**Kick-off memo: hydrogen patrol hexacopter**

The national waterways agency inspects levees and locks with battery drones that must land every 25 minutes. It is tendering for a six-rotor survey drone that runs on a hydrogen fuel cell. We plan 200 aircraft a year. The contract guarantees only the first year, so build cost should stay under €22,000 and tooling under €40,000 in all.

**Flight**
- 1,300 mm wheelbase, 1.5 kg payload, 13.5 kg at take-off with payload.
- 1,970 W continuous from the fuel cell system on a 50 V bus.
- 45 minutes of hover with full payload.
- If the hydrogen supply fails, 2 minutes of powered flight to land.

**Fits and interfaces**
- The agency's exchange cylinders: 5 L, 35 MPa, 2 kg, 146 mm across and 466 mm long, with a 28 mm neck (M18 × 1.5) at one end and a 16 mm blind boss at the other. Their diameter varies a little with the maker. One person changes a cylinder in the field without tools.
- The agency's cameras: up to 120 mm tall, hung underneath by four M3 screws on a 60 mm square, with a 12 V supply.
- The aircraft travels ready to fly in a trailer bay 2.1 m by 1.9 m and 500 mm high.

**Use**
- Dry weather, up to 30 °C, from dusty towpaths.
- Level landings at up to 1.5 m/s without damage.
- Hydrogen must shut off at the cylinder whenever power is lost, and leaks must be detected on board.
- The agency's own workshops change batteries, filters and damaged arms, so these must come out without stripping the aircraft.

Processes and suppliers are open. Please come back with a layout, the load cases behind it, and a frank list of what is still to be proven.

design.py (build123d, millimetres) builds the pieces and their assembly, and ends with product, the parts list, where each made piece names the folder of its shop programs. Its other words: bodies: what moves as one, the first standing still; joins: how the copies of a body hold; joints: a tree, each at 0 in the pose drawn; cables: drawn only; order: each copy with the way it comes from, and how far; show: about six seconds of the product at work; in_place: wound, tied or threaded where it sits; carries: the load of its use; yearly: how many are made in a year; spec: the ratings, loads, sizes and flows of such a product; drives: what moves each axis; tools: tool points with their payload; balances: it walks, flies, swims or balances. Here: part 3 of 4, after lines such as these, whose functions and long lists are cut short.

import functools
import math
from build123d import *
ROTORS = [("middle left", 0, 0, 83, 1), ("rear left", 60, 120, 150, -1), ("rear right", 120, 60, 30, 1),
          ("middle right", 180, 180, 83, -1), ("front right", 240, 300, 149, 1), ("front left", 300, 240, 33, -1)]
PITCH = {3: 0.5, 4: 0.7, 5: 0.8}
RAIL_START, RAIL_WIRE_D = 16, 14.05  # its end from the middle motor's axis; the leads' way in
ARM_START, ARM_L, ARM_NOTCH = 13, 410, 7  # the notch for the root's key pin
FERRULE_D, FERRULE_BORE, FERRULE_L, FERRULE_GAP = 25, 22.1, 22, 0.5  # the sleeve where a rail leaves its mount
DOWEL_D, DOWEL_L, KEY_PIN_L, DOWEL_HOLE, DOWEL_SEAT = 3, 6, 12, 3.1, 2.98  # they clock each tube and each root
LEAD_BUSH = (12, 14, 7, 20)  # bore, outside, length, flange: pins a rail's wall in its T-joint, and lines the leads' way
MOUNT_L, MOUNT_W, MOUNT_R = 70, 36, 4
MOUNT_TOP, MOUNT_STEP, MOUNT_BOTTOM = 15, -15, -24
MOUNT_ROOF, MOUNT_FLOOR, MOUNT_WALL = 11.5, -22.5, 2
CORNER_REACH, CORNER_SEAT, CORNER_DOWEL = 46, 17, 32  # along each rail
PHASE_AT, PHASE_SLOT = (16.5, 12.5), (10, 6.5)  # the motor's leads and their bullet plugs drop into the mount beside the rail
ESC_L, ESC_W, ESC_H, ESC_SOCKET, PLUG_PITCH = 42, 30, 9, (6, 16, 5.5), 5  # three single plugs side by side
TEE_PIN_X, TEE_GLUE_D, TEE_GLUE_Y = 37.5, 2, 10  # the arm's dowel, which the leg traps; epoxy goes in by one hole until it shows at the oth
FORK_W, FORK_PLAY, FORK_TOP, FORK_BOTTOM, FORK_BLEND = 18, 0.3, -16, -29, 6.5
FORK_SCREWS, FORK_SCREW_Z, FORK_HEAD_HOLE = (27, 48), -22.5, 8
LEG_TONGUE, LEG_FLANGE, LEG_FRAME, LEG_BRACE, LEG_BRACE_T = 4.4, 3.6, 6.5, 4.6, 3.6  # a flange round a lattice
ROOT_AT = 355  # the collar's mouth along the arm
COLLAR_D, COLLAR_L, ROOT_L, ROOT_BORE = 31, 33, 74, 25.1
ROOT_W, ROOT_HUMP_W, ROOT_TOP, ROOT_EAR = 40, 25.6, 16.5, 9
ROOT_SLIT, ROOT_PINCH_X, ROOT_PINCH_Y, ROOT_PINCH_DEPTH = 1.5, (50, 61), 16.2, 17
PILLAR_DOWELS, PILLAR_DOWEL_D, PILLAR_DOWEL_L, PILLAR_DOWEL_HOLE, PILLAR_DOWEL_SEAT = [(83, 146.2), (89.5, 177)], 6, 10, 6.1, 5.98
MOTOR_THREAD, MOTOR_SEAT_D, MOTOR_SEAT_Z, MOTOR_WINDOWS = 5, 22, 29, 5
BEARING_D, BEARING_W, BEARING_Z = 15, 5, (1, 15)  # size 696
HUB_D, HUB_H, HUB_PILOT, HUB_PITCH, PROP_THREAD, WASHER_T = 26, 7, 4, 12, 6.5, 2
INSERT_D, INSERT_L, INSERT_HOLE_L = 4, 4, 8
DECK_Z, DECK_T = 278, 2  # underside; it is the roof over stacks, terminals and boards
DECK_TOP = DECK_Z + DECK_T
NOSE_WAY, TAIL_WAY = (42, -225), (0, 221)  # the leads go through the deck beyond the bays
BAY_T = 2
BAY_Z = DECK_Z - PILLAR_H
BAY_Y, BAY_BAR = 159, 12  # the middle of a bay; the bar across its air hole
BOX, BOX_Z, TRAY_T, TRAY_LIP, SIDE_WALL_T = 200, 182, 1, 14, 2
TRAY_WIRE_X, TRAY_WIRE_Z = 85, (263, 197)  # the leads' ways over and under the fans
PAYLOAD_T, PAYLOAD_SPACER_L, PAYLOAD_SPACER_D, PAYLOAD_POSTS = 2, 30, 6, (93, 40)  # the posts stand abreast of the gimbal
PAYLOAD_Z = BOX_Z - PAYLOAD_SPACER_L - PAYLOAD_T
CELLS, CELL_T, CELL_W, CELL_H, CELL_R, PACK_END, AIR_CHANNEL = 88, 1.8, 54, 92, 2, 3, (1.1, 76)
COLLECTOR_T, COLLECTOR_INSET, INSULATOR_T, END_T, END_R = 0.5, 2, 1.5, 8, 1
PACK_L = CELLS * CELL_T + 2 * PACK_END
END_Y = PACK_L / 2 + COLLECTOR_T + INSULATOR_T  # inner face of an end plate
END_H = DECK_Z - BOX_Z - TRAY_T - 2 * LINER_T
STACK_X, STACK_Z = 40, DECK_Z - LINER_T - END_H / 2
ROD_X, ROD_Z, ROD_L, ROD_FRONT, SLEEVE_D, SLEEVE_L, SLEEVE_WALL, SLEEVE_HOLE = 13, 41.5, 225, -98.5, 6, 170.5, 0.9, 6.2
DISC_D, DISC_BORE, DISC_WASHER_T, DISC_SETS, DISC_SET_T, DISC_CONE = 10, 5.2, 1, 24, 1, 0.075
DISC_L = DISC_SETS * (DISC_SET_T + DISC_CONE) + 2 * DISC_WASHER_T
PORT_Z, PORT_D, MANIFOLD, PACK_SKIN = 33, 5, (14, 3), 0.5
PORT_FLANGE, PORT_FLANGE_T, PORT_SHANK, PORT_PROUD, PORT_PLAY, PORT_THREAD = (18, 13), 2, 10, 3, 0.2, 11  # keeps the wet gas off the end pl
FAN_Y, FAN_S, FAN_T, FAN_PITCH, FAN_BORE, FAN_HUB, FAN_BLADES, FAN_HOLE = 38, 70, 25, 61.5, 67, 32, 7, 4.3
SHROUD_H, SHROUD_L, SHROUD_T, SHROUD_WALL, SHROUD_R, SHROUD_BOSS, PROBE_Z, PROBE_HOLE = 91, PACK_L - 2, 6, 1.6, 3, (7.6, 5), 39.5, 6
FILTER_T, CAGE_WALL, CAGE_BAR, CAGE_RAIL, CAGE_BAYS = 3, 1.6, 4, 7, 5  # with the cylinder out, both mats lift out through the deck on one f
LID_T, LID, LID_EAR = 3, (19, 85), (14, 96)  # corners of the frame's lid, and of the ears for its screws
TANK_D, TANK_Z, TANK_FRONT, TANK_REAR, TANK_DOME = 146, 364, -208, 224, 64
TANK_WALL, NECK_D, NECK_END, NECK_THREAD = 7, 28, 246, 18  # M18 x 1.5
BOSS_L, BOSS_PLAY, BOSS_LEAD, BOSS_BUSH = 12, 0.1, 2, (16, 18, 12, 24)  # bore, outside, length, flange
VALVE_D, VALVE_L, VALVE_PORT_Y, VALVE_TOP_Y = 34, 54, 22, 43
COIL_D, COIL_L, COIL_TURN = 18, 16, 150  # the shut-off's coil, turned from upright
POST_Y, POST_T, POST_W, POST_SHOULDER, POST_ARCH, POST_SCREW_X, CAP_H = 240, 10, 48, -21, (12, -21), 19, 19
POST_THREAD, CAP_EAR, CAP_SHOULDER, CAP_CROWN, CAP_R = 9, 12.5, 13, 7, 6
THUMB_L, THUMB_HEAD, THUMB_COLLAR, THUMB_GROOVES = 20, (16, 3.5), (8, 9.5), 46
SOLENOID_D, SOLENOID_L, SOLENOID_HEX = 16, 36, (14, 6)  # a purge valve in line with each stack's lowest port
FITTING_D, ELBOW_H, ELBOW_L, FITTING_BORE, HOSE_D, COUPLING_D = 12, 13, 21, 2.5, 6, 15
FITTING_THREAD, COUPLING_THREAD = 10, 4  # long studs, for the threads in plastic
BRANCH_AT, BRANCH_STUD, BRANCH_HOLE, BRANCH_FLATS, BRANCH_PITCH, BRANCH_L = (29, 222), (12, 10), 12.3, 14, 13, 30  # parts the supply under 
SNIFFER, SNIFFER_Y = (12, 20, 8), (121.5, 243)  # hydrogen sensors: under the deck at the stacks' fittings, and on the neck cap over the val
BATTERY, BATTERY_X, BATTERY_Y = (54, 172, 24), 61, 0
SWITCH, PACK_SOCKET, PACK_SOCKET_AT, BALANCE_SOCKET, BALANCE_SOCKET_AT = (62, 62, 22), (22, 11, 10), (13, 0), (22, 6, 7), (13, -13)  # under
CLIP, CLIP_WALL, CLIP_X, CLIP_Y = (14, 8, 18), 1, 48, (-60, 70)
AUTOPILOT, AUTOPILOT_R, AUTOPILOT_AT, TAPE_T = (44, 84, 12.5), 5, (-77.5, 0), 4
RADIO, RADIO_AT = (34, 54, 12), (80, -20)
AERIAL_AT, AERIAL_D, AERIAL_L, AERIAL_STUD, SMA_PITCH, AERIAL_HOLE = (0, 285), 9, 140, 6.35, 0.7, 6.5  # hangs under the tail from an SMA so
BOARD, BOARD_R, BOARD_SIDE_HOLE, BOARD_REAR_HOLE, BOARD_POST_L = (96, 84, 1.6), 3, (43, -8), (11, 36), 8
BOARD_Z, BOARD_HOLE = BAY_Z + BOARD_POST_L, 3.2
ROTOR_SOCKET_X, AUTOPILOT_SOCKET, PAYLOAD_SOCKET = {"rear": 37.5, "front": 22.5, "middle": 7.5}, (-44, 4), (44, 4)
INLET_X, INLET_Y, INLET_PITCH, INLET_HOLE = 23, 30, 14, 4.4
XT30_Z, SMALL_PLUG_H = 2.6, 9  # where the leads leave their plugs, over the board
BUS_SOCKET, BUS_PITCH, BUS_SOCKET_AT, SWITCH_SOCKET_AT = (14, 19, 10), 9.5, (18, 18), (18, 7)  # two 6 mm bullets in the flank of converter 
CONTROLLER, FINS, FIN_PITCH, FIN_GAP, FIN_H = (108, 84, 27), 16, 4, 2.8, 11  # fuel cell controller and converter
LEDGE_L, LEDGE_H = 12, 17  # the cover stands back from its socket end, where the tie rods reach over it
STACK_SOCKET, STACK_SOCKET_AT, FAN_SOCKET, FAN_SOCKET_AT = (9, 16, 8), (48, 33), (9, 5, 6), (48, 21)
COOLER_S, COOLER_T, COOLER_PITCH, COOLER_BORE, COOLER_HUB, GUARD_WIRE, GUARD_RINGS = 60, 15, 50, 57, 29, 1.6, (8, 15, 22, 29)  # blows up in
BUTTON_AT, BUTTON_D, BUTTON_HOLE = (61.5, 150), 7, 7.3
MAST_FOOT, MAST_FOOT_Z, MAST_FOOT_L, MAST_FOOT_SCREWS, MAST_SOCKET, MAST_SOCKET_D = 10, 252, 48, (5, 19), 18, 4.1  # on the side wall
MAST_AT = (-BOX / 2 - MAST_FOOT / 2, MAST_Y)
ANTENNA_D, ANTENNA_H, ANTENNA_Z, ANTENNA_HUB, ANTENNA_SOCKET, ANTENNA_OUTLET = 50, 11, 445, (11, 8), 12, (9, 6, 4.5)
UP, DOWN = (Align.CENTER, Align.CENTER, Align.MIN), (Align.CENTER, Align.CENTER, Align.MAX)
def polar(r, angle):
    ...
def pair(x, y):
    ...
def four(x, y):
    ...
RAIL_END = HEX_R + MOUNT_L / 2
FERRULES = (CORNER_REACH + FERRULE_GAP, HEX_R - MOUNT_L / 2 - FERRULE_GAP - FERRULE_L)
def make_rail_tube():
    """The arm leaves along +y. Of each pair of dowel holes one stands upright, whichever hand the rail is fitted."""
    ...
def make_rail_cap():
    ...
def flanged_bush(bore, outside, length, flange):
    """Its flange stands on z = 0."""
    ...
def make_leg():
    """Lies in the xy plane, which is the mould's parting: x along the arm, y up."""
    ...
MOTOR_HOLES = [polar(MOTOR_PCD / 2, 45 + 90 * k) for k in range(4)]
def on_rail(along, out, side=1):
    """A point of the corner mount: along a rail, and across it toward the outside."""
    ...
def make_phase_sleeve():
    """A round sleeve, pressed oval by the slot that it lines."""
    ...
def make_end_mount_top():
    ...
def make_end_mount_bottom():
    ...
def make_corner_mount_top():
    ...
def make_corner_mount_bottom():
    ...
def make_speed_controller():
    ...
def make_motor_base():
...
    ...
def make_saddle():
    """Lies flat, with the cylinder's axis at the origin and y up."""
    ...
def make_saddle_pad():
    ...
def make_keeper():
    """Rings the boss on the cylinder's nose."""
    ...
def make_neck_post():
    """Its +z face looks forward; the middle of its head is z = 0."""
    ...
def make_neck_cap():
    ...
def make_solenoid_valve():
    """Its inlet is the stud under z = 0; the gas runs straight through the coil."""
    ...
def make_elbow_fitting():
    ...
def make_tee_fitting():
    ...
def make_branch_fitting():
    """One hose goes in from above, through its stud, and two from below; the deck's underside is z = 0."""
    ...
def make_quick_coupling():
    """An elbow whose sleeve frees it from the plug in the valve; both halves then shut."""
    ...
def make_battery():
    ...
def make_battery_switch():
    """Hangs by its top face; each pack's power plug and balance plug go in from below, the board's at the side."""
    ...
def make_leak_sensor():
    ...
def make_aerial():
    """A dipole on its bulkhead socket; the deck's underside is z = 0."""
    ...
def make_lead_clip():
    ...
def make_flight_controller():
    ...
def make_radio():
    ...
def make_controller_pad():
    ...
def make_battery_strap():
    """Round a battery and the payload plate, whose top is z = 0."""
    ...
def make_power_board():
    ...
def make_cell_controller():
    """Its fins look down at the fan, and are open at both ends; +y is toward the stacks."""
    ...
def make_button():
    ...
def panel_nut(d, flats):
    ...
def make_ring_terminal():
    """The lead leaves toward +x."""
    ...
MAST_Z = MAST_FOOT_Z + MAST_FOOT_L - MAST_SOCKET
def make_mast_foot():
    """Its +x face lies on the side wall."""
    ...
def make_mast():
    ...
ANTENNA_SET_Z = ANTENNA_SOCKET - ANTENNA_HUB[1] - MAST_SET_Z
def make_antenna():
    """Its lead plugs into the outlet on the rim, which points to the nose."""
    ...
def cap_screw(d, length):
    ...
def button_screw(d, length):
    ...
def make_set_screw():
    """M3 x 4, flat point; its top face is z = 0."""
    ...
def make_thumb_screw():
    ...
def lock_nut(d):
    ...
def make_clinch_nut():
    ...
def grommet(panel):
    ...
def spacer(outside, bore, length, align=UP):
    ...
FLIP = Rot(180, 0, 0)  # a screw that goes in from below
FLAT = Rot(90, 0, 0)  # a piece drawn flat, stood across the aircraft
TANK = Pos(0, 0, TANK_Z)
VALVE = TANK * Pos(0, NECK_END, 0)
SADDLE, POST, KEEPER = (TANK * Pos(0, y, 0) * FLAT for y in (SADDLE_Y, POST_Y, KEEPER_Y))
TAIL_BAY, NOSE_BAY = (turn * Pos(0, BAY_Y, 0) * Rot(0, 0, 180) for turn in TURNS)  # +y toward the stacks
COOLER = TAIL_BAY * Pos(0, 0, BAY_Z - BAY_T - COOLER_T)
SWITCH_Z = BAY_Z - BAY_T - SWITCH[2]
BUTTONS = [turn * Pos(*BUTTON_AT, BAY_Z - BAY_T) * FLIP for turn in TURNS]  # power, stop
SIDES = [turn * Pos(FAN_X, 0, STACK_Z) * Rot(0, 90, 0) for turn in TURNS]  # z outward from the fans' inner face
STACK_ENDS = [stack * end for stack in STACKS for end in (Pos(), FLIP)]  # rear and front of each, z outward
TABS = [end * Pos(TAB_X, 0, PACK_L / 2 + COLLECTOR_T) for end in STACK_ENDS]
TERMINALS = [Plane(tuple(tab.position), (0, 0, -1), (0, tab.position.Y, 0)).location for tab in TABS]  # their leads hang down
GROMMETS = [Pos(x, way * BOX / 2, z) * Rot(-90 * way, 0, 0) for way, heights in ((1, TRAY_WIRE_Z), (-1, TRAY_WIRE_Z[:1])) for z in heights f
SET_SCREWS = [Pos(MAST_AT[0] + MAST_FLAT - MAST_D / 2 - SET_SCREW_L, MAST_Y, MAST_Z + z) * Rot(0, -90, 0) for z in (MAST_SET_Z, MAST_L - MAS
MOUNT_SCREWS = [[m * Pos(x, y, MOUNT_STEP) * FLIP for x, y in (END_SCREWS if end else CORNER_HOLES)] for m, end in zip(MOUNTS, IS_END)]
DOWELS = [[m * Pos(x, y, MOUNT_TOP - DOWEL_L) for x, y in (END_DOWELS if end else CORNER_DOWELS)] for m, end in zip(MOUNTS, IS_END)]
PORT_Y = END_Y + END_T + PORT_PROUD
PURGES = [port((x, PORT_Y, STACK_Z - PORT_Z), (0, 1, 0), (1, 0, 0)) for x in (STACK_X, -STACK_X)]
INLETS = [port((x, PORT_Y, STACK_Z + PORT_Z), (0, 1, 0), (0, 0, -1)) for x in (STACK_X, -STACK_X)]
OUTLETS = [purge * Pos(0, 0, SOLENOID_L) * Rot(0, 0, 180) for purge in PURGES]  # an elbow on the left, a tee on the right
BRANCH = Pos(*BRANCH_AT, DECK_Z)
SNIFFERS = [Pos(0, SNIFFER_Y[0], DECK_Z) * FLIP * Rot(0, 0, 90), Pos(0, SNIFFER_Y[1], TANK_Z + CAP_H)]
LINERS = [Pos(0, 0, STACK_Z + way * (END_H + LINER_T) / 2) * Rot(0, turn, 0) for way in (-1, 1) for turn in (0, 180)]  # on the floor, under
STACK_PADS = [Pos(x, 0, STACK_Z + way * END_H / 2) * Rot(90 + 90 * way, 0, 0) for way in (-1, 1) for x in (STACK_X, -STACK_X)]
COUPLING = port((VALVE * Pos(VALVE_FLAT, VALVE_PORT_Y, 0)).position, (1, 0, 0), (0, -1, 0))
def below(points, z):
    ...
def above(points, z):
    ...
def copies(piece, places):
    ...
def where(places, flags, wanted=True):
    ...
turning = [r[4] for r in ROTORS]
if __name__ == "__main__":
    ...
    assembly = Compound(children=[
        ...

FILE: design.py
        *copies(make_rail_tube(), RAILS),  # Rail tube
        *copies(spacer(FERRULE_D, FERRULE_BORE, FERRULE_L), [rail * Pos(x, 0, 0) * Rot(0, 90, 0) for rail in RAILS for x in FERRULES]),  # Rail sleeve
        *copies(flanged_bush(*LEAD_BUSH), [arm * Pos(ARM_START, 0, 0) * Rot(0, 90, 0) for arm in ARMS]),  # Lead bush
        *copies(make_leg(), [leg * FLAT for leg in LEGS]),  # Leg
        *copies(make_end_mount_top(), where(MOUNTS, IS_END)),  # End mount top
        *copies(make_end_mount_bottom(), where(MOUNTS, IS_END)),  # End mount bottom
        *copies(make_corner_mount_top(), where(MOUNTS, IS_END, False)),  # Corner mount top
        *copies(make_corner_mount_bottom(), where(MOUNTS, IS_END, False)),  # Corner mount bottom
        *copies(make_phase_sleeve(), [m * Pos(*PHASE_AT, MOUNT_TOP) for m in MOUNTS]),  # Phase sleeve
        *copies(make_speed_controller(), ESCS),  # Speed controller
        *copies(make_motor_base(), MOTORS),  # Motor base
        *copies(make_motor_bearing(), [m * Pos(0, 0, z) for m in MOTORS for z in BEARING_Z]),  # Motor bearing
        *copies(make_motor_stator(), MOTORS),  # Motor stator
        *copies(make_motor_bell(), BELLS),  # Motor bell
        *copies(make_propeller_ccw(), [b * Pos(0, 0, MOTOR_SEAT_Z) for b in where(BELLS, turning, 1)]),  # Propeller CCW
        *copies(make_propeller_cw(), [b * Pos(0, 0, MOTOR_SEAT_Z) for b in where(BELLS, turning, -1)]),  # Propeller CW
        *copies(make_propeller_washer(), [b * Pos(0, 0, MOTOR_SEAT_Z + HUB_H) for b in BELLS]),  # Propeller washer
        *copies(make_cell_pack(), STACKS),  # Cell pack
        *copies(make_collector(), [end * Pos(0, 0, (PACK_L + COLLECTOR_T) / 2) for end in STACK_ENDS]),  # Collector
        *copies(make_insulator(), [end * Pos(0, 0, END_Y - INSULATOR_T) for end in STACK_ENDS]),  # Insulator
        *copies(make_stack_liner(), LINERS),  # Stack liner
        *copies(make_stack_pad(), STACK_PADS),  # Stack pad
        *copies(make_port_insert(), [stack * Pos(x, y, END_Y) for stack in STACKS for x, y in PORT_POINTS]),  # Port insert
        *copies(make_port_seal(), [stack * Pos(x, y, (PACK_L / 2 + END_Y) / 2) for stack in STACKS for x, y in PORT_POINTS]),  # Port seal
        *copies(make_end_plate(), [stack * Pos(0, 0, END_Y) for stack in STACKS]),  # End plate
        *copies(make_front_plate(), [stack * FLIP * Pos(0, 0, END_Y) for stack in STACKS]),  # Front plate
        *copies(make_rod_sleeve(), [stack * Pos(x, y, -END_Y) for stack in STACKS for x, y in ROD_POINTS]),  # Rod sleeve
        *copies(spacer(4, 0, ROD_L, DOWN), [stack * Pos(x, y, ROD_FRONT + ROD_L) for stack in STACKS for x, y in ROD_POINTS]),  # Tie rod
        *copies(make_spring_guide(), [stack * Pos(x, y, END_Y + END_T + DISC_L - DISC_WASHER_T) for stack in STACKS for x, y in ROD_POINTS]),  # Spring guide
        *copies(make_disc_springs(), [stack * Pos(x, y, END_Y + END_T) for stack in STACKS for x, y in ROD_POINTS]),  # Disc springs
        *copies(lock_nut(4), [end * Pos(x, y, END_Y + END_T + lift) for end, lift in zip(STACK_ENDS, (DISC_L, 0) * 2) for x, y in ROD_POINTS]),  # Rod nut
        *copies(make_shroud(), SIDES),  # Shroud
        Pos(0, 0, DECK_TOP) * FLIP * make_filter_frame(),  # Filter frame-1
        *copies(make_air_filter(), [side * Pos(0, 0, -SHROUD_T - CELL_W - FILTER_T) for side in SIDES]),  # Air filter
        *copies(make_fan_frame(), FANS),  # Fan frame
        *copies(make_fan_rotor(), FANS),  # Fan rotor
        *copies(make_ring_terminal(), TERMINALS),  # Ring terminal
        *copies(cap_screw(4, 8), [tab * Pos(0, 0, 1) for tab in TABS]),  # Terminal screw
        *copies(lock_nut(4), [tab * Pos(0, 0, -COLLECTOR_T) * FLIP for tab in TABS]),  # Terminal nut
        TANK * make_cylinder(),  # Cylinder-1
        VALVE * make_cylinder_valve(),  # Cylinder valve-1

        COUPLING * make_quick_coupling(),  # Quick coupling-1
        SADDLE * make_saddle(),  # Saddle-1
        SADDLE * make_saddle_pad(),  # Saddle pad-1
        KEEPER * make_keeper(),  # Keeper-1
        KEEPER * FLIP * Pos(0, 0, POST_T / 2) * flanged_bush(*BOSS_BUSH),  # Boss bush-1
        POST * make_neck_post(),  # Neck post-1
        POST * make_neck_cap(),  # Neck cap-1
        *copies(make_solenoid_valve(), PURGES),  # Solenoid valve
        *copies(make_elbow_fitting(), [*INLETS, OUTLETS[0]]),  # Elbow fitting
        OUTLETS[1] * make_tee_fitting(),  # Tee fitting-1
        BRANCH * make_branch_fitting(),  # Branch fitting-1
        Pos(*BRANCH_AT, DECK_TOP) * panel_nut(BRANCH_STUD[0], BRANCH_FLATS),  # Branch nut-1
        *copies(make_leak_sensor(), SNIFFERS),  # Leak sensor
        *copies(make_battery(), above(pair(BATTERY_X, BATTERY_Y), PAYLOAD_Z + PAYLOAD_T)),  # Battery
        *copies(make_battery_stop(), above(STOP_POINTS, PAYLOAD_Z + PAYLOAD_T)),  # Battery stop
        *copies(make_battery_strap(), above(STRAP_POINTS, PAYLOAD_Z + PAYLOAD_T)),  # Battery strap
        Pos(*AUTOPILOT_AT, DECK_TOP) * make_controller_pad(),  # Controller pad-1
        Pos(*AUTOPILOT_AT, DECK_TOP + TAPE_T) * make_flight_controller(),  # Flight controller-1
        Pos(*RADIO_AT, DECK_TOP) * make_radio(),  # Radio-1
        Pos(*AERIAL_AT, DECK_Z) * make_aerial(),  # Aerial-1
        Pos(*AERIAL_AT, DECK_TOP) * panel_nut(AERIAL_STUD, 8),  # Aerial nut-1
        NOSE_BAY * Pos(0, 0, BOARD_Z) * make_power_board(),  # Power board-1
        TAIL_BAY * Pos(0, 0, BAY_Z) * make_cell_controller(),  # Cell controller-1
        COOLER * make_cooler_frame(),  # Cooler frame-1
        COOLER * make_cooler_rotor(),  # Cooler rotor-1
        COOLER * make_fan_guard(),  # Fan guard-1
        NOSE_BAY * Pos(0, 0, SWITCH_Z) * make_battery_switch(),  # Battery switch-1
        *copies(make_button(), BUTTONS),  # Button
        *copies(panel_nut(BUTTON_D, 10), BUTTONS),  # Button nut
        *copies(make_lead_clip(), above([p for y in CLIP_Y for p in pair(CLIP_X, y)], DECK_TOP)),  # Lead clip
        Pos(*MAST_AT, MAST_FOOT_Z) * make_mast_foot(),  # Mast foot-1
        Pos(*MAST_AT, MAST_Z) * make_mast(),  # Mast-1
        Pos(*MAST_AT, ANTENNA_Z) * make_antenna(),  # Antenna-1
        *copies(make_set_screw(), SET_SCREWS),  # Set screw
        *copies(button_screw(3, 10), [SIDES[1] * Pos(x, y, FAN_T) * FLIP for x, y in FOOT_SCREWS]),  # Foot screw
        *copies(button_screw(3, 8), [m * Pos(x, y, MOUNT_ROOF) * FLIP for m in MOUNTS for x, y in MOTOR_HOLES]),  # Motor screw
        *copies(button_screw(3, 14), [b * Pos(x, y, MOTOR_SEAT_Z + HUB_H + WASHER_T) for b in BELLS for x, y in PROP_HOLES]),  # Propeller screw
        *copies(cap_screw(3, 20), sum(MOUNT_SCREWS, [])),  # Mount screw
        *copies(spacer(DOWEL_D, 0, DOWEL_L), sum(DOWELS, [])),  # Dowel
        *copies(spacer(DOWEL_D, 0, DOWEL_L), [arm * Pos(TEE_PIN_X, 0, FORK_TOP) for arm in ARMS]),  # Arm dowel
        *copies(spacer(DOWEL_D, 0, DOWEL_L), above(ROOT_PINS[0], DECK_Z)),  # Root dowel
        *copies(spacer(PILLAR_DOWEL_D, 0, PILLAR_DOWEL_L), above(PILLAR_PINS, BAY_Z - BAY_T) + below(PILLAR_PINS, DECK_TOP)),  # Pillar dowel
        *copies(spacer(DOWEL_D, 0, KEY_PIN_L), above(ROOT_PINS[1], DECK_Z)),  # Key pin
        *copies(button_screw(4, 10), [arm * Pos(x, -LEG_TONGUE / 2, FORK_SCREW_Z) * FLAT for arm in ARMS for x in FORK_SCREWS]),  # Leg screw
        *copies(cap_screw(3, 16), [root * Pos(x, ROOT_PINCH_Y, ROOT_EAR) for root in ROOTS for x in ROOT_PINCH_X]),  # Pinch screw
        *copies(button_screw(4, 40), below(ROOT_POINTS, BAY_Z - BAY_T)),  # Root screw
        *copies(button_screw(4, 8), [side * Pos(x, y, FAN_T + SIDE_WALL_T) for side in SIDES for x, y in EAR_SCREWS]),  # Spar screw
        *copies(make_rail_cap(), [rail * Pos(x, 0, 0) * Rot(0, turn, 0) for rail in RAILS for x, turn in ((RAIL_START, -90), (RAIL_END, 90))]),  # Rail cap
        *copies(grommet(TRAY_T), GROMMETS),  # Grommet
        *copies(grommet(DECK_T), above(WAY_POINTS, DECK_TOP)),  # Deck grommet
        *copies(make_clinch_nut(), below(TRAY_POINTS, DECK_Z - TRAY_T) + below(FILTER_POINTS, DECK_Z)),  # Clinch nut
        *copies(button_screw(3, 8), above(TRAY_POINTS + END_POINTS, DECK_TOP)),  # Deck screw
        *copies(button_screw(3, 6), below(END_POINTS, BOX_Z)),  # Floor screw
        *copies(cap_screw(3, 6), below(GUIDE_POINTS, STACK_Z - END_H / 2) + above(GUIDE_POINTS, STACK_Z + END_H / 2)),  # Guide screw
        *copies(button_screw(3, 8), above(FILTER_POINTS, DECK_TOP + LID_T)),  # Filter screw
        *copies(button_screw(3, 30), [side * Pos(x, y, FAN_T + SIDE_WALL_T) for side in SIDES for x, y in FAN_SCREWS]),  # Fan screw
        *copies(spacer(PAYLOAD_SPACER_D, 3, PAYLOAD_SPACER_L), above(four(*PAYLOAD_POSTS), PAYLOAD_Z + PAYLOAD_T)),  # Payload spacer
        *copies(button_screw(3, 8), above(four(*PAYLOAD_POSTS), BOX_Z + TRAY_T) + below(four(*PAYLOAD_POSTS), PAYLOAD_Z)),  # Payload screw
        *copies(button_screw(3, 6), below(STOP_HOLES, PAYLOAD_Z)),  # Stop screw
        *copies(button_screw(4, 10), below(SADDLE_POINTS, DECK_Z)),  # Seat screw
        *copies(button_screw(4, 40), below(FOOT_POINTS, BAY_Z)),  # Post screw
        *copies(make_thumb_screw(), above(pair(POST_SCREW_X, POST_Y), TANK_Z + CAP_EAR)),  # Cap screw
        *copies(spacer(INSERT_D, 3, INSERT_L, DOWN), below(BLOCK_POINTS, DECK_TOP) + [side * Pos(x, y) for side in SIDES for x, y in FAN_SCREWS] + below(STOP_HOLES, PAYLOAD_Z + PAYLOAD_T)),  # Insert
        *copies(cap_screw(3, 6), below(BLOCK_POINTS, DECK_Z)),  # Shell screw
        *copies(spacer(6, 3, BOARD_POST_L), [NOSE_BAY * p for p in above(BOARD_POINTS, BAY_Z)]),  # Board spacer
        *copies(button_screw(3, 5), [NOSE_BAY * p for p in above(BOARD_POINTS, BOARD_Z + BOARD[2]) + below(BOARD_POINTS, BAY_Z - BAY_T)]),  # Board screw
        *copies(button_screw(3, 6), [TAIL_BAY * p for p in below(BOARD_POINTS, BAY_Z - BAY_T)]),  # Controller screw
        *copies(button_screw(3, 25), [COOLER * p for p in below(COOLER_POINTS, -GUARD_WIRE)]),  # Cooler screw
        *copies(button_screw(3, 6), [NOSE_BAY * p for p in above(COOLER_POINTS, BAY_Z)]),  # Switch screw
    ])


# ================================================================ leads and hoses
def lead(d, finish, *corners):
    """A lead that runs straight from corner to corner, and bends round each as widely as there is room, up to five diameters."""
    p = [Vector(c) for c in corners]
    ways = [(b - a).normalized() for a, b in zip(p, p[1:])]
    turns = [0, *(math.tan(math.radians(u.get_angle(v)) / 2) for u, v in zip(ways, ways[1:])), 0]
    room = [(b - a).length / max(s + t, 0.01) for a, b, s, t in zip(p, p[1:], turns, turns[1:])]
    through = [(p[0], ways[0])]
    for k in range(1, len(p) - 1):
        back = min(5 * d, room[k - 1], room[k]) * turns[k]
        through += [(p[k] - ways[k - 1] * back, ways[k - 1]), (p[k] + ways[k] * back, ways[k])]
    through.append((p[-1], ways[-1]))
    through = [q for q, after in zip(through, [*through[1:], None]) if after is None or (after[0] - q[0]).length > 1]
    return {"d": d, "finish": finish, "through": [["frame", [round(v, 2) for v in at], [round(v, 3) for v in way]] for at, way in through]}


def at(place, x, y, z):
    return (place * Pos(x, y, z)).position


def beside(offset, *corners):
    """The way of a lead that starts off the first corner, and keeps its place in the bundle round every bend."""
    p = [Vector(c) for c in corners]
    ways = [(b - a).normalized() for a, b in zip(p, p[1:])]
    out = [p[0] + Vector(offset)]
    for corner, u, v in zip(p[1:], ways, [*ways[1:], ways[-1]]):
        out.append(out[-1] + u * ((corner - out[-1]).dot(u + v) / u.dot(u + v)))
    return out


def twin(d, finishes, across, *corners):
    """Plus and minus, tied together so that their fields cancel at the compass."""
    return [lead(d, finish, *beside(Vector(across) * way * (d / 2 + 0.1), *corners)) for way, finish in zip((1, -1), finishes)]


def handed(side, *corners):
    return [(side * x, y, z) for x, y, z in corners]


RED, BLACK, SIGNAL, HOSE, VENT_HOSE = "red plastic", "black plastic", "grey plastic", "blue plastic", "clear"
MAIN_D, STACK_D, POWER_D, PHASE_D, DATA_D, SIGNAL_D = 5.5, 3.6, 2.6, 2.2, 2.2, 1.4  # the first three are 6, 2.5 and 1.5 mm2 in silicone
LANE_Z, CROSS_Z, SIGNAL_Z = DECK_TOP + 4, DECK_TOP + 8.5, DECK_TOP + 12  # power runs along the deck; signals cross over it, and run above
CROSS_Y = 103  # signals cross the deck beyond the filter's lid
BOARD_TOP, UNIT_Z = BOARD_Z + BOARD[2], BAY_Z + BUS_SOCKET_AT[1]  # the second is the height of the cell controller's side sockets
PILOT_X, UNIT_X, UNIT_Y, INLET = AUTOPILOT_AT[0] + AUTOPILOT[0] / 2, CONTROLLER[0] / 2, BAY_Y + CONTROLLER[1] / 2, INLET_Y - BAY_Y
ARCH_Z = BOARD_TOP + 17  # the bus leads bend over this high
STATIONS = {"rear": (150, 34), "front": (330, -8), "middle": (240, -4)}  # each rotor's bearing in the nose grommet, and its socket along the flight controller


def rotor_leads(k):
    """Power from the board and a signal from the flight controller, through arm and rail to a speed controller; its three phases to the motor."""
    name, mount, end = ROTORS[k][0], MOUNTS[k], IS_END[k]
    station, hand = name.split()
    side, aft = 1 if hand == "left" else -1, 1 if station == "rear" else -1
    arm = next(a for a in ARMS if a.position.X * side > 0 and a.position.Y * aft > 0)
    toward = math.copysign(1.5, (at(arm, 0, 1, 0) - arm.position).dot(mount.position - arm.position))
    (bearing, pilot_y), x, mouth = STATIONS[station], ROTOR_SOCKET_X[station], ROOT_AT + ROOT_L
    hole_x, hole_y, _ = Vector(NOSE_WAY) + Vector(polar(4, bearing))
    if station == "rear":
        deck = [(CLIP_X, 120, LANE_Z), (CLIP_X, -180, LANE_Z), (hole_x, hole_y, DECK_TOP + 12)]
    else:
        deck = [(CLIP_X - (8 if end else 15), -192, DECK_TOP + 15), (hole_x, hole_y, DECK_TOP + 15)]
    plug_z = BOARD_TOP + XT30_Z
    bay = [(hole_x, hole_y, plug_z), *([] if station == "rear" else [(x, hole_y, plug_z + (5 if end else 0))]), (x, -BAY_Y - BOARD[1] / 2, plug_z)]
    out = []
    for j, (d, finish, z) in enumerate([(POWER_D, RED, -1.4), (POWER_D, BLACK, 1.4), (SIGNAL_D, SIGNAL, 3.6)], -1):
        if d == POWER_D:
            way = beside(at(arm, 0, 0, z) - arm.position, at(arm, -3, toward, 0), at(arm, mouth + (16 if end else 21), toward, 0), *handed(side, *deck, *bay))[::-1]
        else:
            y, shift = pilot_y + side, pilot_y / 4 * (aft < 0)
            lane, home, cross = side * CLIP_X + shift, shift - CLIP_X + side, aft * CROSS_Y + shift
            way = [(PILOT_X, y, CROSS_Z), (home, y, CROSS_Z), (home, aft * 50, SIGNAL_Z)]
            if side > 0:
                way += [(home, aft * 80, SIGNAL_Z), (home, cross, CROSS_Z - 2), (lane, cross, CROSS_Z - 2)]
            way += [(lane, aft * 132, SIGNAL_Z), at(arm, mouth + 8, toward, z), at(arm, -3, toward, z)]
        if end:
            out_x, low = MOUNT_L / 2 + 11, MOUNT_FLOOR + 3.5
            way += [at(mount, along, pitch * j, z) for along, pitch, z in ((-MOUNT_L, POWER_D, 0), (out_x, POWER_D, 0), (out_x, PLUG_PITCH, low), (ESC_L / 2, PLUG_PITCH, low))]
        else:
            way += [at(mount, *on_rail(along, POWER_D * j, -side), 0) for along in (CORNER_REACH, 6)]
            way += [at(mount, x, side * PLUG_PITCH * j, z) for x, z in ((-13, MOUNT_BOTTOM - 14), (6.5, MOUNT_BOTTOM - 14), (6.5, MOUNT_FLOOR + ESC_SOCKET[2]))]
        out.append(lead(d, finish, *way))
    for j in (-1, 0, 1):
        out.append(lead(PHASE_D, RED if j else BLACK, *(at(mount, PHASE_AT[0] + 2.5 * j, PHASE_AT[1], z) for z in (MOUNT_TOP + 4.5, MOUNT_FLOOR + ESC_H))))
    return out


def over_fans(side, front):
    """From the cell controller's flank through both walls of the tray, to a place in the nose bay."""
    y = BAY_Y - BUS_SOCKET_AT[0]
    return handed(side, (UNIT_X, y, UNIT_Z), (TRAY_WIRE_X, y - 8, UNIT_Z), *((TRAY_WIRE_X, *p) for p in ((92, UNIT_Z), (76, UNIT_Z + 3), (-76, UNIT_Z + 3), (-92, UNIT_Z), front)))


def bus_leads(side, *corners):
    """From two bullets in a unit's flank to their holes in the power board; plus is the one nearer the nose there."""
    out = []
    for way in (1, -1):
        rest = beside((0, way * (MAIN_D / 2 + 0.1), 0), *corners, (side * INLET_X, INLET, ARCH_Z))[1:-1]
        hole = math.copysign(INLET_PITCH / 2, rest[-1].Y - INLET)
        plug = Vector(corners[0]) + Vector(-side * BUS_SOCKET[0], way * BUS_PITCH / 2, 0)
        out.append(lead(MAIN_D, RED if hole < 0 else BLACK, plug, plug + Vector(side * BUS_SOCKET[0], 0, 0), *rest, *((side * INLET_X, INLET + hole, z) for z in (ARCH_Z, BOARD_TOP))))
    return out


def power_leads():
    """Stacks to converter and on to the board; each pack to the battery switch, and that to the board."""
    x, low, switch_z, pack_z = TRAY_WIRE_X, TRAY_WIRE_Z[1], SWITCH_Z + SWITCH_SOCKET_AT[1], PAYLOAD_Z + PAYLOAD_T + BATTERY[2] / 2
    _, lug_y, lug_z = at(TERMINALS[0], 14, 0, 3)
    socket_x, socket_y, front = STACK_SOCKET_AT[0], BAY_Y - STACK_SOCKET_AT[1], BATTERY_Y - BATTERY[1] / 2
    out = [*bus_leads(1, *over_fans(1, (INLET, UNIT_Z + 2))),
           *bus_leads(-1, (-SWITCH[0] / 2, SWITCH_SOCKET_AT[0] - BAY_Y, switch_z), (-x, INLET, switch_z), (-x, INLET, ARCH_Z))]
    for side in (1, -1):
        for finish, start, y, z in ((RED, [(x, lug_y, lug_z), (x, lug_y, low + 2.5)], socket_y - 2, low + 2.5),
                                    (BLACK, [(x, -lug_y, lug_z), (x, -lug_y, low - 7), (x, 72, low - 7), (x, 92, low - 2)], socket_y + 2, low - 2)):
            out.append(lead(STACK_D, finish, *handed(side, *start, (x, y, z), (socket_x, y, z + 24), (socket_x, y, BAY_Z + STACK_SOCKET[2]))))
        (plug_x, plug_y), (cells_x, cells_y) = (tuple(at(NOSE_BAY, *spot, 0))[:2] for spot in (PACK_SOCKET_AT, BALANCE_SOCKET_AT))
        out += [*twin(MAIN_D, (BLACK, BLACK), (1, 0, 0), *handed(side, (BATTERY_X - 16, front, pack_z), (BATTERY_X - 16, front - 28, pack_z), (plug_x, plug_y, pack_z + 22),
                                                                 (plug_x, plug_y, SWITCH_Z + PACK_SOCKET[2]))),
                lead(3, BLACK, *handed(side, (BATTERY_X, front, pack_z), (BATTERY_X, front - 36, pack_z), (cells_x, cells_y, pack_z + 24), (cells_x, cells_y, SWITCH_Z + BALANCE_SOCKET[2])))]
    return out


def control_leads():
    x, low, socket_x, socket_y, out = TRAY_WIRE_X, TRAY_WIRE_Z[1] - 5, FAN_SOCKET_AT[0], BAY_Y - FAN_SOCKET_AT[1], []
    (mast_x, mast_y), (button_x, button_y), (radio_x, radio_y), (way_x, way_y) = MAST_AT, BUTTON_AT, RADIO_AT, NOSE_WAY
    fan_z, plug_z, roof_z, switch_y, sensor_y = STACK_Z - FAN_S / 2, BOARD_TOP + SMALL_PLUG_H, DECK_Z - 4, SWITCH[1] / 2 - BAY_Y, NECK_END + VALVE_PORT_Y - 2
    pilot, payload = (at(NOSE_BAY, *spot, plug_z) for spot in (AUTOPILOT_SOCKET, PAYLOAD_SOCKET))
    purge_z, tail_y, cap_z, coil = STACK_Z - PORT_Z + SOLENOID_D / 2, TAIL_WAY[1], TANK_Z + CAP_H + SNIFFER[2] / 2, at(VALVE * COIL, 0, -COIL_D / 2, COIL_L / 2)
    for side in (1, -1):  # stack thermistor, two fans, purge valve
        starts = ([(STACK_X + CELL_W / 2, 0, STACK_Z - PROBE_Z), (x - 4, 0, STACK_Z - PROBE_Z)],
                  [(x + 2.5, FAN_Y, fan_z), (x + 2.5, FAN_Y, low - 2)], [(x + 4, -FAN_Y, fan_z), (x + 4, -FAN_Y, low - 2)])
        for k, start in enumerate(starts, -1):
            y = socket_y + 1.5 * k
            out.append(lead(SIGNAL_D, SIGNAL, *handed(side, *start, (start[1][0], 92, low), (start[1][0], y, low), (socket_x, y, low + 30), (socket_x, y, BAY_Z + FAN_SOCKET[2]))))
        purge = [(STACK_X, PORT_Y + 22, purge_z), (STACK_X, PORT_Y + 22, purge_z + 7), (socket_x - 3, socket_y, purge_z + 7), (socket_x - 3, socket_y, BAY_Z + FAN_SOCKET[2])]
        out.append(lead(SIGNAL_D, SIGNAL, *handed(side, *purge)))
    return out + [
        # cell controller to its own fan, both leak sensors, the cylinder's shut-off and pressure sensors, the power button and the battery switch
        lead(SIGNAL_D, SIGNAL, (COOLER_S / 2, socket_y + 2, 238), (socket_x - 3, socket_y + 2, 238), (socket_x - 3, socket_y + 1.5, BAY_Z + FAN_SOCKET[2])),
        lead(SIGNAL_D, SIGNAL, at(SNIFFERS[0], 0, -SNIFFER[1] / 2, 4), at(SNIFFERS[0], 0, -SNIFFER[1] / 2 - 5, 4), at(SNIFFERS[0], 0, -SNIFFER[1] / 2 - 5, DECK_Z - BAY_Z - LEDGE_H)),
        lead(SIGNAL_D, SIGNAL, (0, SNIFFER_Y[1] - SNIFFER[1] / 2, cap_z), (0, 223, cap_z), (-28, 221, cap_z - 8), (-35, 220, 340), (-20, tail_y + 3, 302), (-3.5, tail_y + 3, 296),
             (-3.5, tail_y + 3, UNIT_Z - 4), (-6, UNIT_Y, UNIT_Z - 4)),
        lead(SIGNAL_D, SIGNAL, coil, (9, 250, 337), (3.5, tail_y + 1, 328), (3.5, tail_y + 1, UNIT_Z), (3.5, UNIT_Y, UNIT_Z)),
        lead(DATA_D, SIGNAL, (-VALVE_FLAT - 8, sensor_y, TANK_Z - 2), (-33, sensor_y, TANK_Z - 2), (-33, 224, TANK_Z - 6), (-24, 224, 314), (0, tail_y + 3, 304),
             (0, tail_y + 3, UNIT_Z), (0, UNIT_Y, UNIT_Z)),
        lead(SIGNAL_D, SIGNAL, (button_x, button_y, BAY_Z + 10), (button_x, button_y + 5, UNIT_Z), (UNIT_X, button_y + 5, UNIT_Z)),
        lead(DATA_D, SIGNAL, *over_fans(-1, (-112, UNIT_Z - 2)), (-50, -112, 236), (-18, -112, 236), (-18, switch_y, 236)),
        # stop button to battery switch
        lead(SIGNAL_D, SIGNAL, *((-button_x, y, z) for y, z in ((-button_y, BAY_Z + 10), (-button_y, UNIT_Z), (-117, UNIT_Z), (-117, 241))), (-25, -117, 241), (-25, switch_y, 241)),
        # flight controller to board, cell controller, radio and antenna
        lead(DATA_D, SIGNAL, (PILOT_X, -30, SIGNAL_Z + 2), (4 - CLIP_X, -30, SIGNAL_Z + 2), (4 - CLIP_X, -100, SIGNAL_Z + 2), (3 - CLIP_X, -150, CROSS_Z), (-way_x, -195, CROSS_Z),
             (-way_x, way_y + 4.5, CROSS_Z), (-way_x, way_y + 4.5, UNIT_Z), (pilot.X, -190, roof_z), (pilot.X, pilot.Y, roof_z), pilot),
        lead(DATA_D, SIGNAL, (PILOT_X, 20, CROSS_Z), (-30, 20, CROSS_Z), (-30, 150, LANE_Z), (-3, TAIL_WAY[1] - 2, SIGNAL_Z), (-3, TAIL_WAY[1] - 2, UNIT_Z), (-3, UNIT_Y, UNIT_Z)),
        lead(DATA_D, SIGNAL, (radio_x - RADIO[0] / 2, radio_y, CROSS_Z), *((x, y, CROSS_Z + z) for x, y, z in (
            (34, radio_y, 0), (34, 4 - CROSS_Y, -1), (-34, 4 - CROSS_Y, -1), (-34, radio_y, 0), (PILOT_X, radio_y, 0)))),
        lead(DATA_D, BLACK, *((mast_x + x, mast_y - y, ANTENNA_Z + z) for x, y, z in ((0, 26, 2), (0, 34, 2), (2, 34, -16), (3.2, 0, -30))), (mast_x + 3.2, mast_y, 314),
             (-90, mast_y, CROSS_Z), (-90, -AUTOPILOT[1] / 2, CROSS_Z)),
        # coaxial lead from the radio to its aerial, between the neck post's legs
        lead(DATA_D, BLACK, (radio_x, radio_y + RADIO[1] / 2, CROSS_Z), (radio_x, 25, CROSS_Z), (CLIP_X + 3.5, 50, SIGNAL_Z + 2), (CLIP_X + 3.5, 100, SIGNAL_Z + 2), (16, 195, CROSS_Z), (12, 228, 303),
             (*AERIAL_AT, 303), (*AERIAL_AT, DECK_TOP + 6)),
        # 12 V for the payload; its socket is tied to the plate at the front window
        lead(DATA_D, BLACK, payload, (payload.X, payload.Y, roof_z), (58, payload.Y, roof_z), (58, payload.Y, BOARD_Z), (58, -107, BOARD_Z), (payload.X, -107, 225), (10, -107, 200),
             (10, -107, PAYLOAD_Z + 4), (10, -88, PAYLOAD_Z + 4))]


def hoses():
    left_in, right_in, left_out, right_out, regulator = (at(e, ELBOW_L, 0, ELBOW_H) for e in [*INLETS, *OUTLETS, COUPLING])
    supply, (left, right), low = at(BRANCH, 0, 0, BRANCH_STUD[1]), (at(BRANCH, x, y, -BRANCH_L) for x, y in pair(BRANCH_PITCH / 2, 0)), 220
    return [lead(HOSE_D, HOSE, regulator, (supply.X, supply.Y, TANK_Z), supply),
            lead(HOSE_D, HOSE, left, (left.X, left.Y, low), (left_in.X, left_in.Y, low), left_in),
            lead(HOSE_D, HOSE, right, (right.X, right.Y, low), (right_in.X, right.Y - 16, low), (right_in.X, right_in.Y, low), right_in),
            lead(HOSE_D, VENT_HOSE, left_out, at(OUTLETS[1], -ELBOW_L, 0, ELBOW_H)),
            # the purge falls all the way, and leaves in the open, below the shell and in the fans' blast
            lead(HOSE_D, VENT_HOSE, right_out, (-108, right_out.Y, right_out.Z - 3), (-124, 86, 179))]


# ================================================================ product
def made(folder, material, finish, **more):
    return {"folder": folder, "material": material, "finish": finish, **more}


def bought(name, material, finish, grams, threads=(), **more):
    return {"bought": name, "material": material, "finish": finish, "grams": grams, **({"threads": list(threads)} if threads else {}), **more}


def thread(d, start, way, length, male=False, pitch=None):
    return {"male": male, "d": d, "pitch": pitch or PITCH[d], "from": list(start), "to": list(Vector(start) + Vector(way) * length)}


def names(piece, first, count=1):
    """Copies first + 1 to first + count of a piece."""
    return [f"{piece}-{first + k + 1}" for k in range(count)]


def put(pieces, way=(0, 0, 1), travel=60, place=None):
    way = at(place, *way) - place.position if place else Vector(way)
    return {"put": [pieces] if isinstance(pieces, str) else pieces, "from": [round(v, 4) for v in way], "travel": travel}


def group(name, steps, *way, **more):
    return [{"group": name, "steps": steps}, put("@" + name, *way, **more)]


ABOVE, BELOW, AFT, AHEAD = (0, 0, 1), (0, 0, -1), (0, 1, 0), (0, -1, 0)
SHEET, BAR, ANODISED, CARBON = "aluminium 5052-H32", "aluminium 6061-T6", "black anodised", "#232325 plastic"
MOTOR = "brushless outrunner motor 6010, 130 KV, 50 V 750 W, two 696 bearings"
FAN = "high-pressure axial fan with brushless motor, 70 x 70 x 25, 12 V 18 W, 120 m3/h, 400 Pa, closed corners"
COOLER_FAN = "axial fan with brushless motor, 60 x 60 x 15, 12 V 1.6 W, 28 m3/h"
FITTING_STUD = thread(PORT_D, (0, 0, 0), BELOW, FITTING_THREAD, True)
FAN_JOINTS = [*((f"fan {k + 1}", f"Fan frame-{k + 1}", f"Fan rotor-{k + 1}", f) for k, f in enumerate(FANS)), ("cooler", "Cooler frame-1", "Cooler rotor-1", COOLER)]
PILLAR_NAMES = [*names("Tail pillar", 0, 2), *names("Pillar", 0, 2)]
INSERT_SEATS = [seat for piece, count, each in (("Nose block", 1, 2), ("Tail block", 1, 2), ("Shroud", 2, 4), ("Battery stop", 4, 2)) for seat in names(piece, 0, count) for _ in range(each)]
FIRST_SCREW, FIRST_DOWEL = ([sum(map(len, of[:k])) for k in range(len(ROTORS))] for of in (MOUNT_SCREWS, DOWELS))


def half(k, which):
    return f"{'End' if IS_END[k] else 'Corner'} mount {which}-{IS_END[:k + 1].count(IS_END[k])}"


def propeller_of(k):
    return f"Propeller {'CCW' if ROTORS[k][4] > 0 else 'CW'}-{k // 2 + 1}"


def rails_of(k):
    x = MOUNTS[k].position.X
    return [f"Rail tube-{IS_END[:k + 1].count(True)}"] if IS_END[k] else [f"Rail tube-{i + 1}" for i, r in enumerate(RAILS) if r.position.X * x > 0]

def stack_steps(k):
    """Built up on its front plate. The purge valve is tightened in the loose end plate: rods and springs leave no room for its spanner."""
    rear, front, end = 2 * k + 1, 2 * k + 2, STACKS[k]
    layers = [f"Insulator-{front}", f"Collector-{front}", f"Cell pack-{k + 1}", f"Collector-{rear}", f"Insulator-{rear}", names("Port seal", 2 * k, 2)]
    plate = [put(f"End plate-{k + 1}"), put(names("Port insert", 2 * k, 2), BELOW, 20, end), put(f"Solenoid valve-{k + 1}", ABOVE, 45, end)]
    return [put(f"Front plate-{k + 1}"), put(names("Tie rod", 4 * k, 4), ABOVE, 235, end), put(names("Rod nut", 8 * k + 4, 4), BELOW, 20, end),
            put(names("Rod sleeve", 4 * k, 4), ABOVE, 230, end), *(put(layer, ABOVE, 230, end) for layer in layers), *group(f"end plate {k + 1}", plate, ABOVE, 230, end),
            put(names("Spring guide", 4 * k, 4), ABOVE, 45, end), put(names("Disc springs", 4 * k, 4), ABOVE, 45, end), put(names("Rod nut", 8 * k, 4), ABOVE, 20, end),
            put(f"Elbow fitting-{k + 1}", ABOVE, 45, end), put("Tee fitting-1" if k else "Elbow fitting-3", ABOVE, 20, end),
            *(put(f"{piece}-{i}", way, 20, TABS[i - 1]) for i in (rear, front) for piece, way in (("Ring terminal", ABOVE), ("Terminal screw", ABOVE), ("Terminal nut", BELOW)))]


def side_steps(k):
    out = dict(way=ABOVE, place=SIDES[k])
    foot = [put("Side wall-2"), put("Mast foot-1", **out), put(names("Foot screw", 0, 2), BELOW, 20, SIDES[k])]
    return [*(put([f"Fan frame-{i}", f"Fan rotor-{i}"], **out) for i in (2 * k + 1, 2 * k + 2)), *(group("right wall", foot, **out) if k else [put("Side wall-1", **out)]),
            put([*names("Fan screw", 4 * k, 4), *names("Spar screw", 8 * k, 8)], **out)]


def bay_steps(k, *more):
    """The two roots at the tail or the nose, on their pillars and bay plate."""
    roots = (2 * k + 1, 2 * k + 2)
    return [*(step for i in roots for step in group(f"root {i}", [put(f"Arm root-{i}"), put([f"Root dowel-{i}", f"Key pin-{i}"], BELOW, 20)])),
            *(step for i in roots for step in group(f"pillar {i}", [put(PILLAR_NAMES[i - 1]), put(names("Pillar dowel", 2 * i - 2, 2), BELOW, 20), put(names("Pillar dowel", 2 * i + 6, 2))], BELOW)),
            *group(f"bay {k + 1}", [put(f"Bay plate-{k + 1}"), put(f"Button-{k + 1}"), put(f"Button nut-{k + 1}", BELOW), *more], BELOW, 12),
            put(names("Root screw", 8 * k, 8), BELOW)]


def stop_steps(k):
    """The two stops behind the packs, or the two ahead of them."""
    return [*(step for i in (2 * k, 2 * k + 1) for step in group(f"stop {i + 1}", [put(f"Battery stop-{i + 1}"), put(names("Insert", 12 + 2 * i, 2), BELOW, 10)], AHEAD if k else AFT, 30)),
            put(names("Stop screw", 4 * k, 4), BELOW)]


def arm_steps(k):
    """Bush and dowel fix both tubes in the T-joint, so the epoxy needs no jig."""
    arm, rail, along, back = ARMS[k], RAILS[k], (1, 0, 0), (-1, 0, 0)
    steps = [put(f"T-joint-{k + 1}"), put(f"Rail tube-{k + 1}", along, 470, rail), put(f"Lead bush-{k + 1}", along, 60, arm), put(f"Arm tube-{k + 1}", along, 60, arm),
             put(f"Arm dowel-{k + 1}", BELOW, 30, arm), put(f"Leg-{k + 1}", BELOW, 30, arm), put(names("Leg screw", 2 * k, 2), AHEAD, 30, arm),
             *(put(f"{piece}-{2 * k + i}", way, 110, rail) for piece in ("Rail sleeve", "Rail cap") for i, way in ((1, back), (2, along)))]
    return [*group(f"arm {k + 1}", steps, back, 90, arm), put(names("Pinch screw", 2 * k, 2), ABOVE, 30, arm)]


def drive_steps(k):
    top = [put(half(k, "top")), put([*names("Dowel", FIRST_DOWEL[k], len(DOWELS[k])), f"Phase sleeve-{k + 1}"]),
           put([f"Motor base-{k + 1}", *names("Motor bearing", 2 * k, 2), f"Motor stator-{k + 1}", f"Motor bell-{k + 1}"]), put(names("Motor screw", 4 * k, 4), BELOW)]
    return [*group(f"motor {k + 1}", top), *group(f"controller {k + 1}", [put(half(k, "bottom")), put(f"Speed controller-{k + 1}")], BELOW),
            put(names("Mount screw", FIRST_SCREW[k], len(MOUNT_SCREWS[k])), BELOW)]


product = {
    "name": "Hydrogen fuel cell hexacopter",
    "yearly": 200,
    "pieces": {
        "Cell tray": made("cell_tray", SHEET, ANODISED),
        "Deck": made("deck", BAR, ANODISED),
        "Bay plate": made("bay_plate", BAR, ANODISED),
        "Pillar": made("pillar", BAR, ANODISED),
        "Tail pillar": made("tail_pillar", BAR, ANODISED),
        "Side wall": made("side_wall", BAR, ANODISED),
        "Payload plate": made("payload_plate", "aluminium 7075-T6", ANODISED),
        "Battery stop": made("battery_stop", "ASA", "black plastic"),
        "Shell": made("shell", "ASA", "white plastic"),
        "Nose block": made("nose_block", "ASA", "black plastic"),
        "Tail block": made("tail_block", "ASA", "black plastic"),
        "Arm root": made("arm_root", BAR, ANODISED),
        "T-joint": made("t_joint", BAR, ANODISED),
        "Leg": made("leg", "PA6-GF30", "black plastic"),
        "End mount top": made("end_mount_top", BAR, ANODISED),
        "End mount bottom": made("end_mount_bottom", BAR, ANODISED),
        "Corner mount top": made("corner_mount_top", BAR, ANODISED),
        "Corner mount bottom": made("corner_mount_bottom", BAR, ANODISED),
        "Propeller washer": made("propeller_washer", BAR, ANODISED),
        "Collector": made("collector", "copper", "gold"),
        "Insulator": made("insulator", "PET", "white plastic"),
        "Stack liner": made("stack_liner", "PET", "white plastic"),
        "Stack pad": made("stack_pad", "foam", "dark grey foam"),
        "Port insert": made("port_insert", "PPSU", "black plastic"),
        "Spring guide": made("spring_guide", "stainless steel 304", "steel"),
        "End plate": made("end_plate", BAR, "anodised aluminium"),
        "Front plate": made("front_plate", BAR, "anodised aluminium"),
        "Rod sleeve": made("rod_sleeve", "PTFE", "white plastic"),
        "Shroud": made("shroud", "ABS", "black plastic"),
        "Air filter": made("air_filter", "foam", "dark grey foam"),
        "Filter frame": made("filter_frame", "ASA", "black plastic"),
        "Saddle": made("saddle", "PA6", "black plastic"),
        "Saddle pad": made("saddle_pad", "foam", "dark grey foam"),
        "Keeper": made("keeper", BAR, ANODISED),
        "Neck post": made("neck_post", BAR, ANODISED),
        "Neck cap": made("neck_cap", BAR, ANODISED),
        "Controller pad": made("controller_pad", "foam", "dark grey foam"),
        "Mast foot": made("mast_foot", BAR, ANODISED),
        "Mast": made("mast", "aluminium 7075-T6", "aluminium"),
        "Power board": made("power_board", "FR4", "green plastic"),
        # the tubes come cut and drilled from their maker; an outer ply of glass keeps the carbon off the aluminium
        "Arm tube": bought(f"roll-wrapped carbon fibre tube 25 x 22 x {ARM_L}", "carbon fibre", CARBON, 70),
        "Rail tube": bought(f"roll-wrapped carbon fibre tube 22 x 19 x {RAIL_END - RAIL_START:g}", "carbon fibre", CARBON, 100),
        "Rail sleeve": bought(f"roll-wrapped carbon fibre tube 25 x 22 x {FERRULE_L}", "carbon fibre", CARBON, 3.7),
        "Lead bush": bought("flanged plain bush 12 x 14 x 7", "polymer", "grey plastic", 0.7),
        "Boss bush": bought("flanged plain bush 16 x 18 x 12", "polymer", "grey plastic", 1.2),
        "Speed controller": bought("brushless speed controller, potted, 60 V 30 A with 100 V transistors, sensorless, 3.5 mm bullet sockets", "epoxy and aluminium", "black plastic", 28),
        "Motor base": bought(MOTOR, "aluminium 7075", ANODISED, 20, [thread(3, (x, y, 0), ABOVE, MOTOR_THREAD) for x, y in MOTOR_HOLES]),
        "Motor bearing": bought(MOTOR, "bearing steel", "steel", 4),
        "Motor stator": bought(MOTOR, "copper on silicon steel", "copper", 105),
        "Motor bell": bought(MOTOR, "aluminium, steel and magnets", ANODISED, 67, [thread(3, (x, y, MOTOR_SEAT_Z), BELOW, PROP_THREAD) for x, y in PROP_HOLES]),
        "Propeller CCW": bought("carbon fibre propeller 590 x 200, anticlockwise", "carbon fibre", "dark grey plastic", 44),
        "Propeller CW": bought("carbon fibre propeller 590 x 200, clockwise", "carbon fibre", "dark grey plastic", 44),
        "Cell pack": bought("PEM fuel cell pack, open cathode, 88 cells on titanium foil plates, 56 V 1070 W, with thermistor", "titanium", "dark grey plastic", 760),
        "Disc springs": bought("48 disc springs DIN 2093 A10 in pairs, between two washers; free 32, fitted 27.8, flat 26, 610 N", "spring steel", "blackened steel", 11.7),
        "Cooler frame": bought(COOLER_FAN, "pbt, glass-filled", "black plastic", 22),
        "Cooler rotor": bought(COOLER_FAN, "pbt, glass-filled", "black plastic", 13),
        "Fan guard": bought("wire finger guard for a 60 mm fan", "steel", "nickel", 10),
        "Fan frame": bought(FAN, "pbt, glass-filled", "black plastic", 45),
        "Fan rotor": bought(FAN, "pbt, glass-filled", "black plastic", 30),
        "Ring terminal": bought("insulated ring terminal M4, 2.5 mm2", "copper", "tin", 2),
        "Cylinder": bought("hydrogen cylinder 5 L, 35 MPa, type III, neck M18 x 1.5, blind boss 16", "carbon fibre on aluminium", "#2c2c2e paint", 1970,
                           [thread(NECK_THREAD, (0, NECK_END, 0), (0, -1, 0), 20, pitch=1.5)]),
        "Cylinder valve": bought("hydrogen cylinder valve with solenoid shut-off 12 V 2 W, shut at rest, regulator 35 MPa to 60 kPa, neck O-ring, fill port, burst disc, "
                                 "thermal relief 110 C, outlet relief 100 kPa and a pressure sensor on each side", "aluminium 6082", "aluminium", 250,
                                 [thread(NECK_THREAD, (0, 0, 0), (0, -1, 0), 18, True, 1.5), thread(5, (VALVE_FLAT, VALVE_PORT_Y, 0), (-1, 0, 0), 6)]),
        "Solenoid valve": bought("in-line solenoid valve 2/2 for hydrogen, M5, long stud with captive sealing washer, 12 V 2 W, shut at rest", "stainless steel", "steel", 40,
                                 [FITTING_STUD, thread(5, (0, 0, SOLENOID_L), BELOW, PORT_THREAD)]),
        "Elbow fitting": bought("swivel push-in elbow M5, long stud with captive sealing washer, 6 mm tube, 10 bar", "brass", "nickel", 7, [FITTING_STUD]),
        "Tee fitting": bought("swivel push-in branch tee M5, long stud with captive sealing washer, 6 mm tube, 10 bar", "brass", "nickel", 10, [FITTING_STUD]),
        "Branch fitting": bought("push-in bulkhead Y, M12 x 1, 6 mm tube, 10 bar", "brass", "nickel", 16, [thread(BRANCH_STUD[0], (0, 0, 0), ABOVE, BRANCH_STUD[1], True, 1)]),
        "Branch nut": bought("panel nut M12 x 1", "brass", "nickel", 1, [thread(BRANCH_STUD[0], (0, 0, 0), ABOVE, 2, pitch=1)]),
        "Quick coupling": bought("self-sealing quick coupling, M5 plug with captive sealing washer and elbow socket, 6 mm tube, 10 bar", "brass", "nickel", 14, [thread(PORT_D, (0, 0, 0), BELOW, COUPLING_THREAD, True)]),
        "Leak sensor": bought("hydrogen leak sensor, 5 V 0.2 W", "plastic", "black plastic", 5),
        "Battery": bought("lithium polymer pack 6S, 22.2 V 3.3 Ah 30 C, with protection, thermistor, XT90 plug and balance lead", "lithium polymer", "black plastic", 450),
        "Battery switch": bought("battery manager for two 6S packs: solid-state switch 100 V 120 A with soft start, 100 A fuse, shunt, balancer and 3 A charge limiter",
                                 "aluminium", "black anodised", 80, [thread(3, (x, y, SWITCH[2]), BELOW, 6) for x, y in COOLER_POINTS]),
        "Lead clip": bought("self-adhesive cable clip 12 x 16", "nylon", "black plastic", 0.6),
        "Battery strap": bought("hook-and-loop battery strap 20 x 200", "fabric", "black fabric", 4, flexible=True),
        "Flight controller": bought("flight controller with gyroscopes, accelerometers and barometer, 5 V 2.5 W", "aluminium", "dark grey anodised", 60),
        "Radio": bought("telemetry and control radio, 5 V 1 W", "aluminium", "grey anodised", 30),
        "Aerial": bought("dipole aerial 900 MHz on an SMA bulkhead socket", "plastic", "black plastic", 14, [thread(AERIAL_STUD, (0, 0, 0), ABOVE, DECK_T + 6, True, SMA_PITCH)]),
        "Aerial nut": bought("SMA panel nut 1/4-36", "brass", "gold", 0.4, [thread(AERIAL_STUD, (0, 0, 0), ABOVE, 2, pitch=SMA_PITCH)]),
        "Cell controller": bought("fuel cell controller with two fused 25 A inputs, 50 V 40 A converter, fan and valve outputs", "aluminium", "aluminium", 320,
                                  [thread(3, (x, y, 0), ABOVE, 9) for x, y in BOARD_POINTS + COOLER_POINTS]),
        "Button": bought("sealed momentary push button M7 x 0.75, normally open, 60 V 0.1 A", "plastic", "red plastic", 3, [thread(BUTTON_D, (0, 0, -BAY_T), ABOVE, BAY_T + 3, True, 0.75)]),
        "Button nut": bought("panel nut M7 x 0.75", "brass", "nickel", 0.7, [thread(BUTTON_D, (0, 0, 0), ABOVE, 2, pitch=0.75)]),
        "Antenna": bought("satellite antenna with compass, 5 V 0.3 W", "plastic", "white plastic", 25, [thread(3, (-ANTENNA_HUB[0] / 2, 0, ANTENNA_SET_Z), (1, 0, 0), (ANTENNA_HUB[0] - MAST_SOCKET_D) / 2)]),
        "Cap screw": bought(f"knurled thumb screw DIN 464 M4 x {THUMB_L} with locking patch", "stainless steel", "steel", 9.3, [thread(4, (0, 0, 0), BELOW, THUMB_L, True)]),
        "Payload spacer": bought("aluminium round spacer M3 x 30, threaded, outside 6", "aluminium", ANODISED, 1.7, [thread(3, (0, 0, 0), ABOVE, PAYLOAD_SPACER_L)]),
        "Rail cap": bought("nylon tube end cap for a 19 bore, cable hole 14", "nylon", "black plastic", 0.5),
        "Phase sleeve": bought("silicone rubber sleeve, bore 7.5, wall 0.5, 5 long", "silicone", "black rubber", 0.2, flexible=True),
        "Grommet": bought("slit rubber grommet for a 20 mm hole, 20 x 15, 1 mm panel", "rubber", "black rubber", 1.6, flexible=True),
        "Deck grommet": bought("slit rubber grommet for a 20 mm hole, 20 x 15, 2 mm panel", "rubber", "black rubber", 1.8, flexible=True),
        "Board spacer": bought("aluminium round spacer M3 x 8, threaded, outside 6", "aluminium", "aluminium", 0.5, [thread(3, (0, 0, 0), ABOVE, BOARD_POST_L)]),
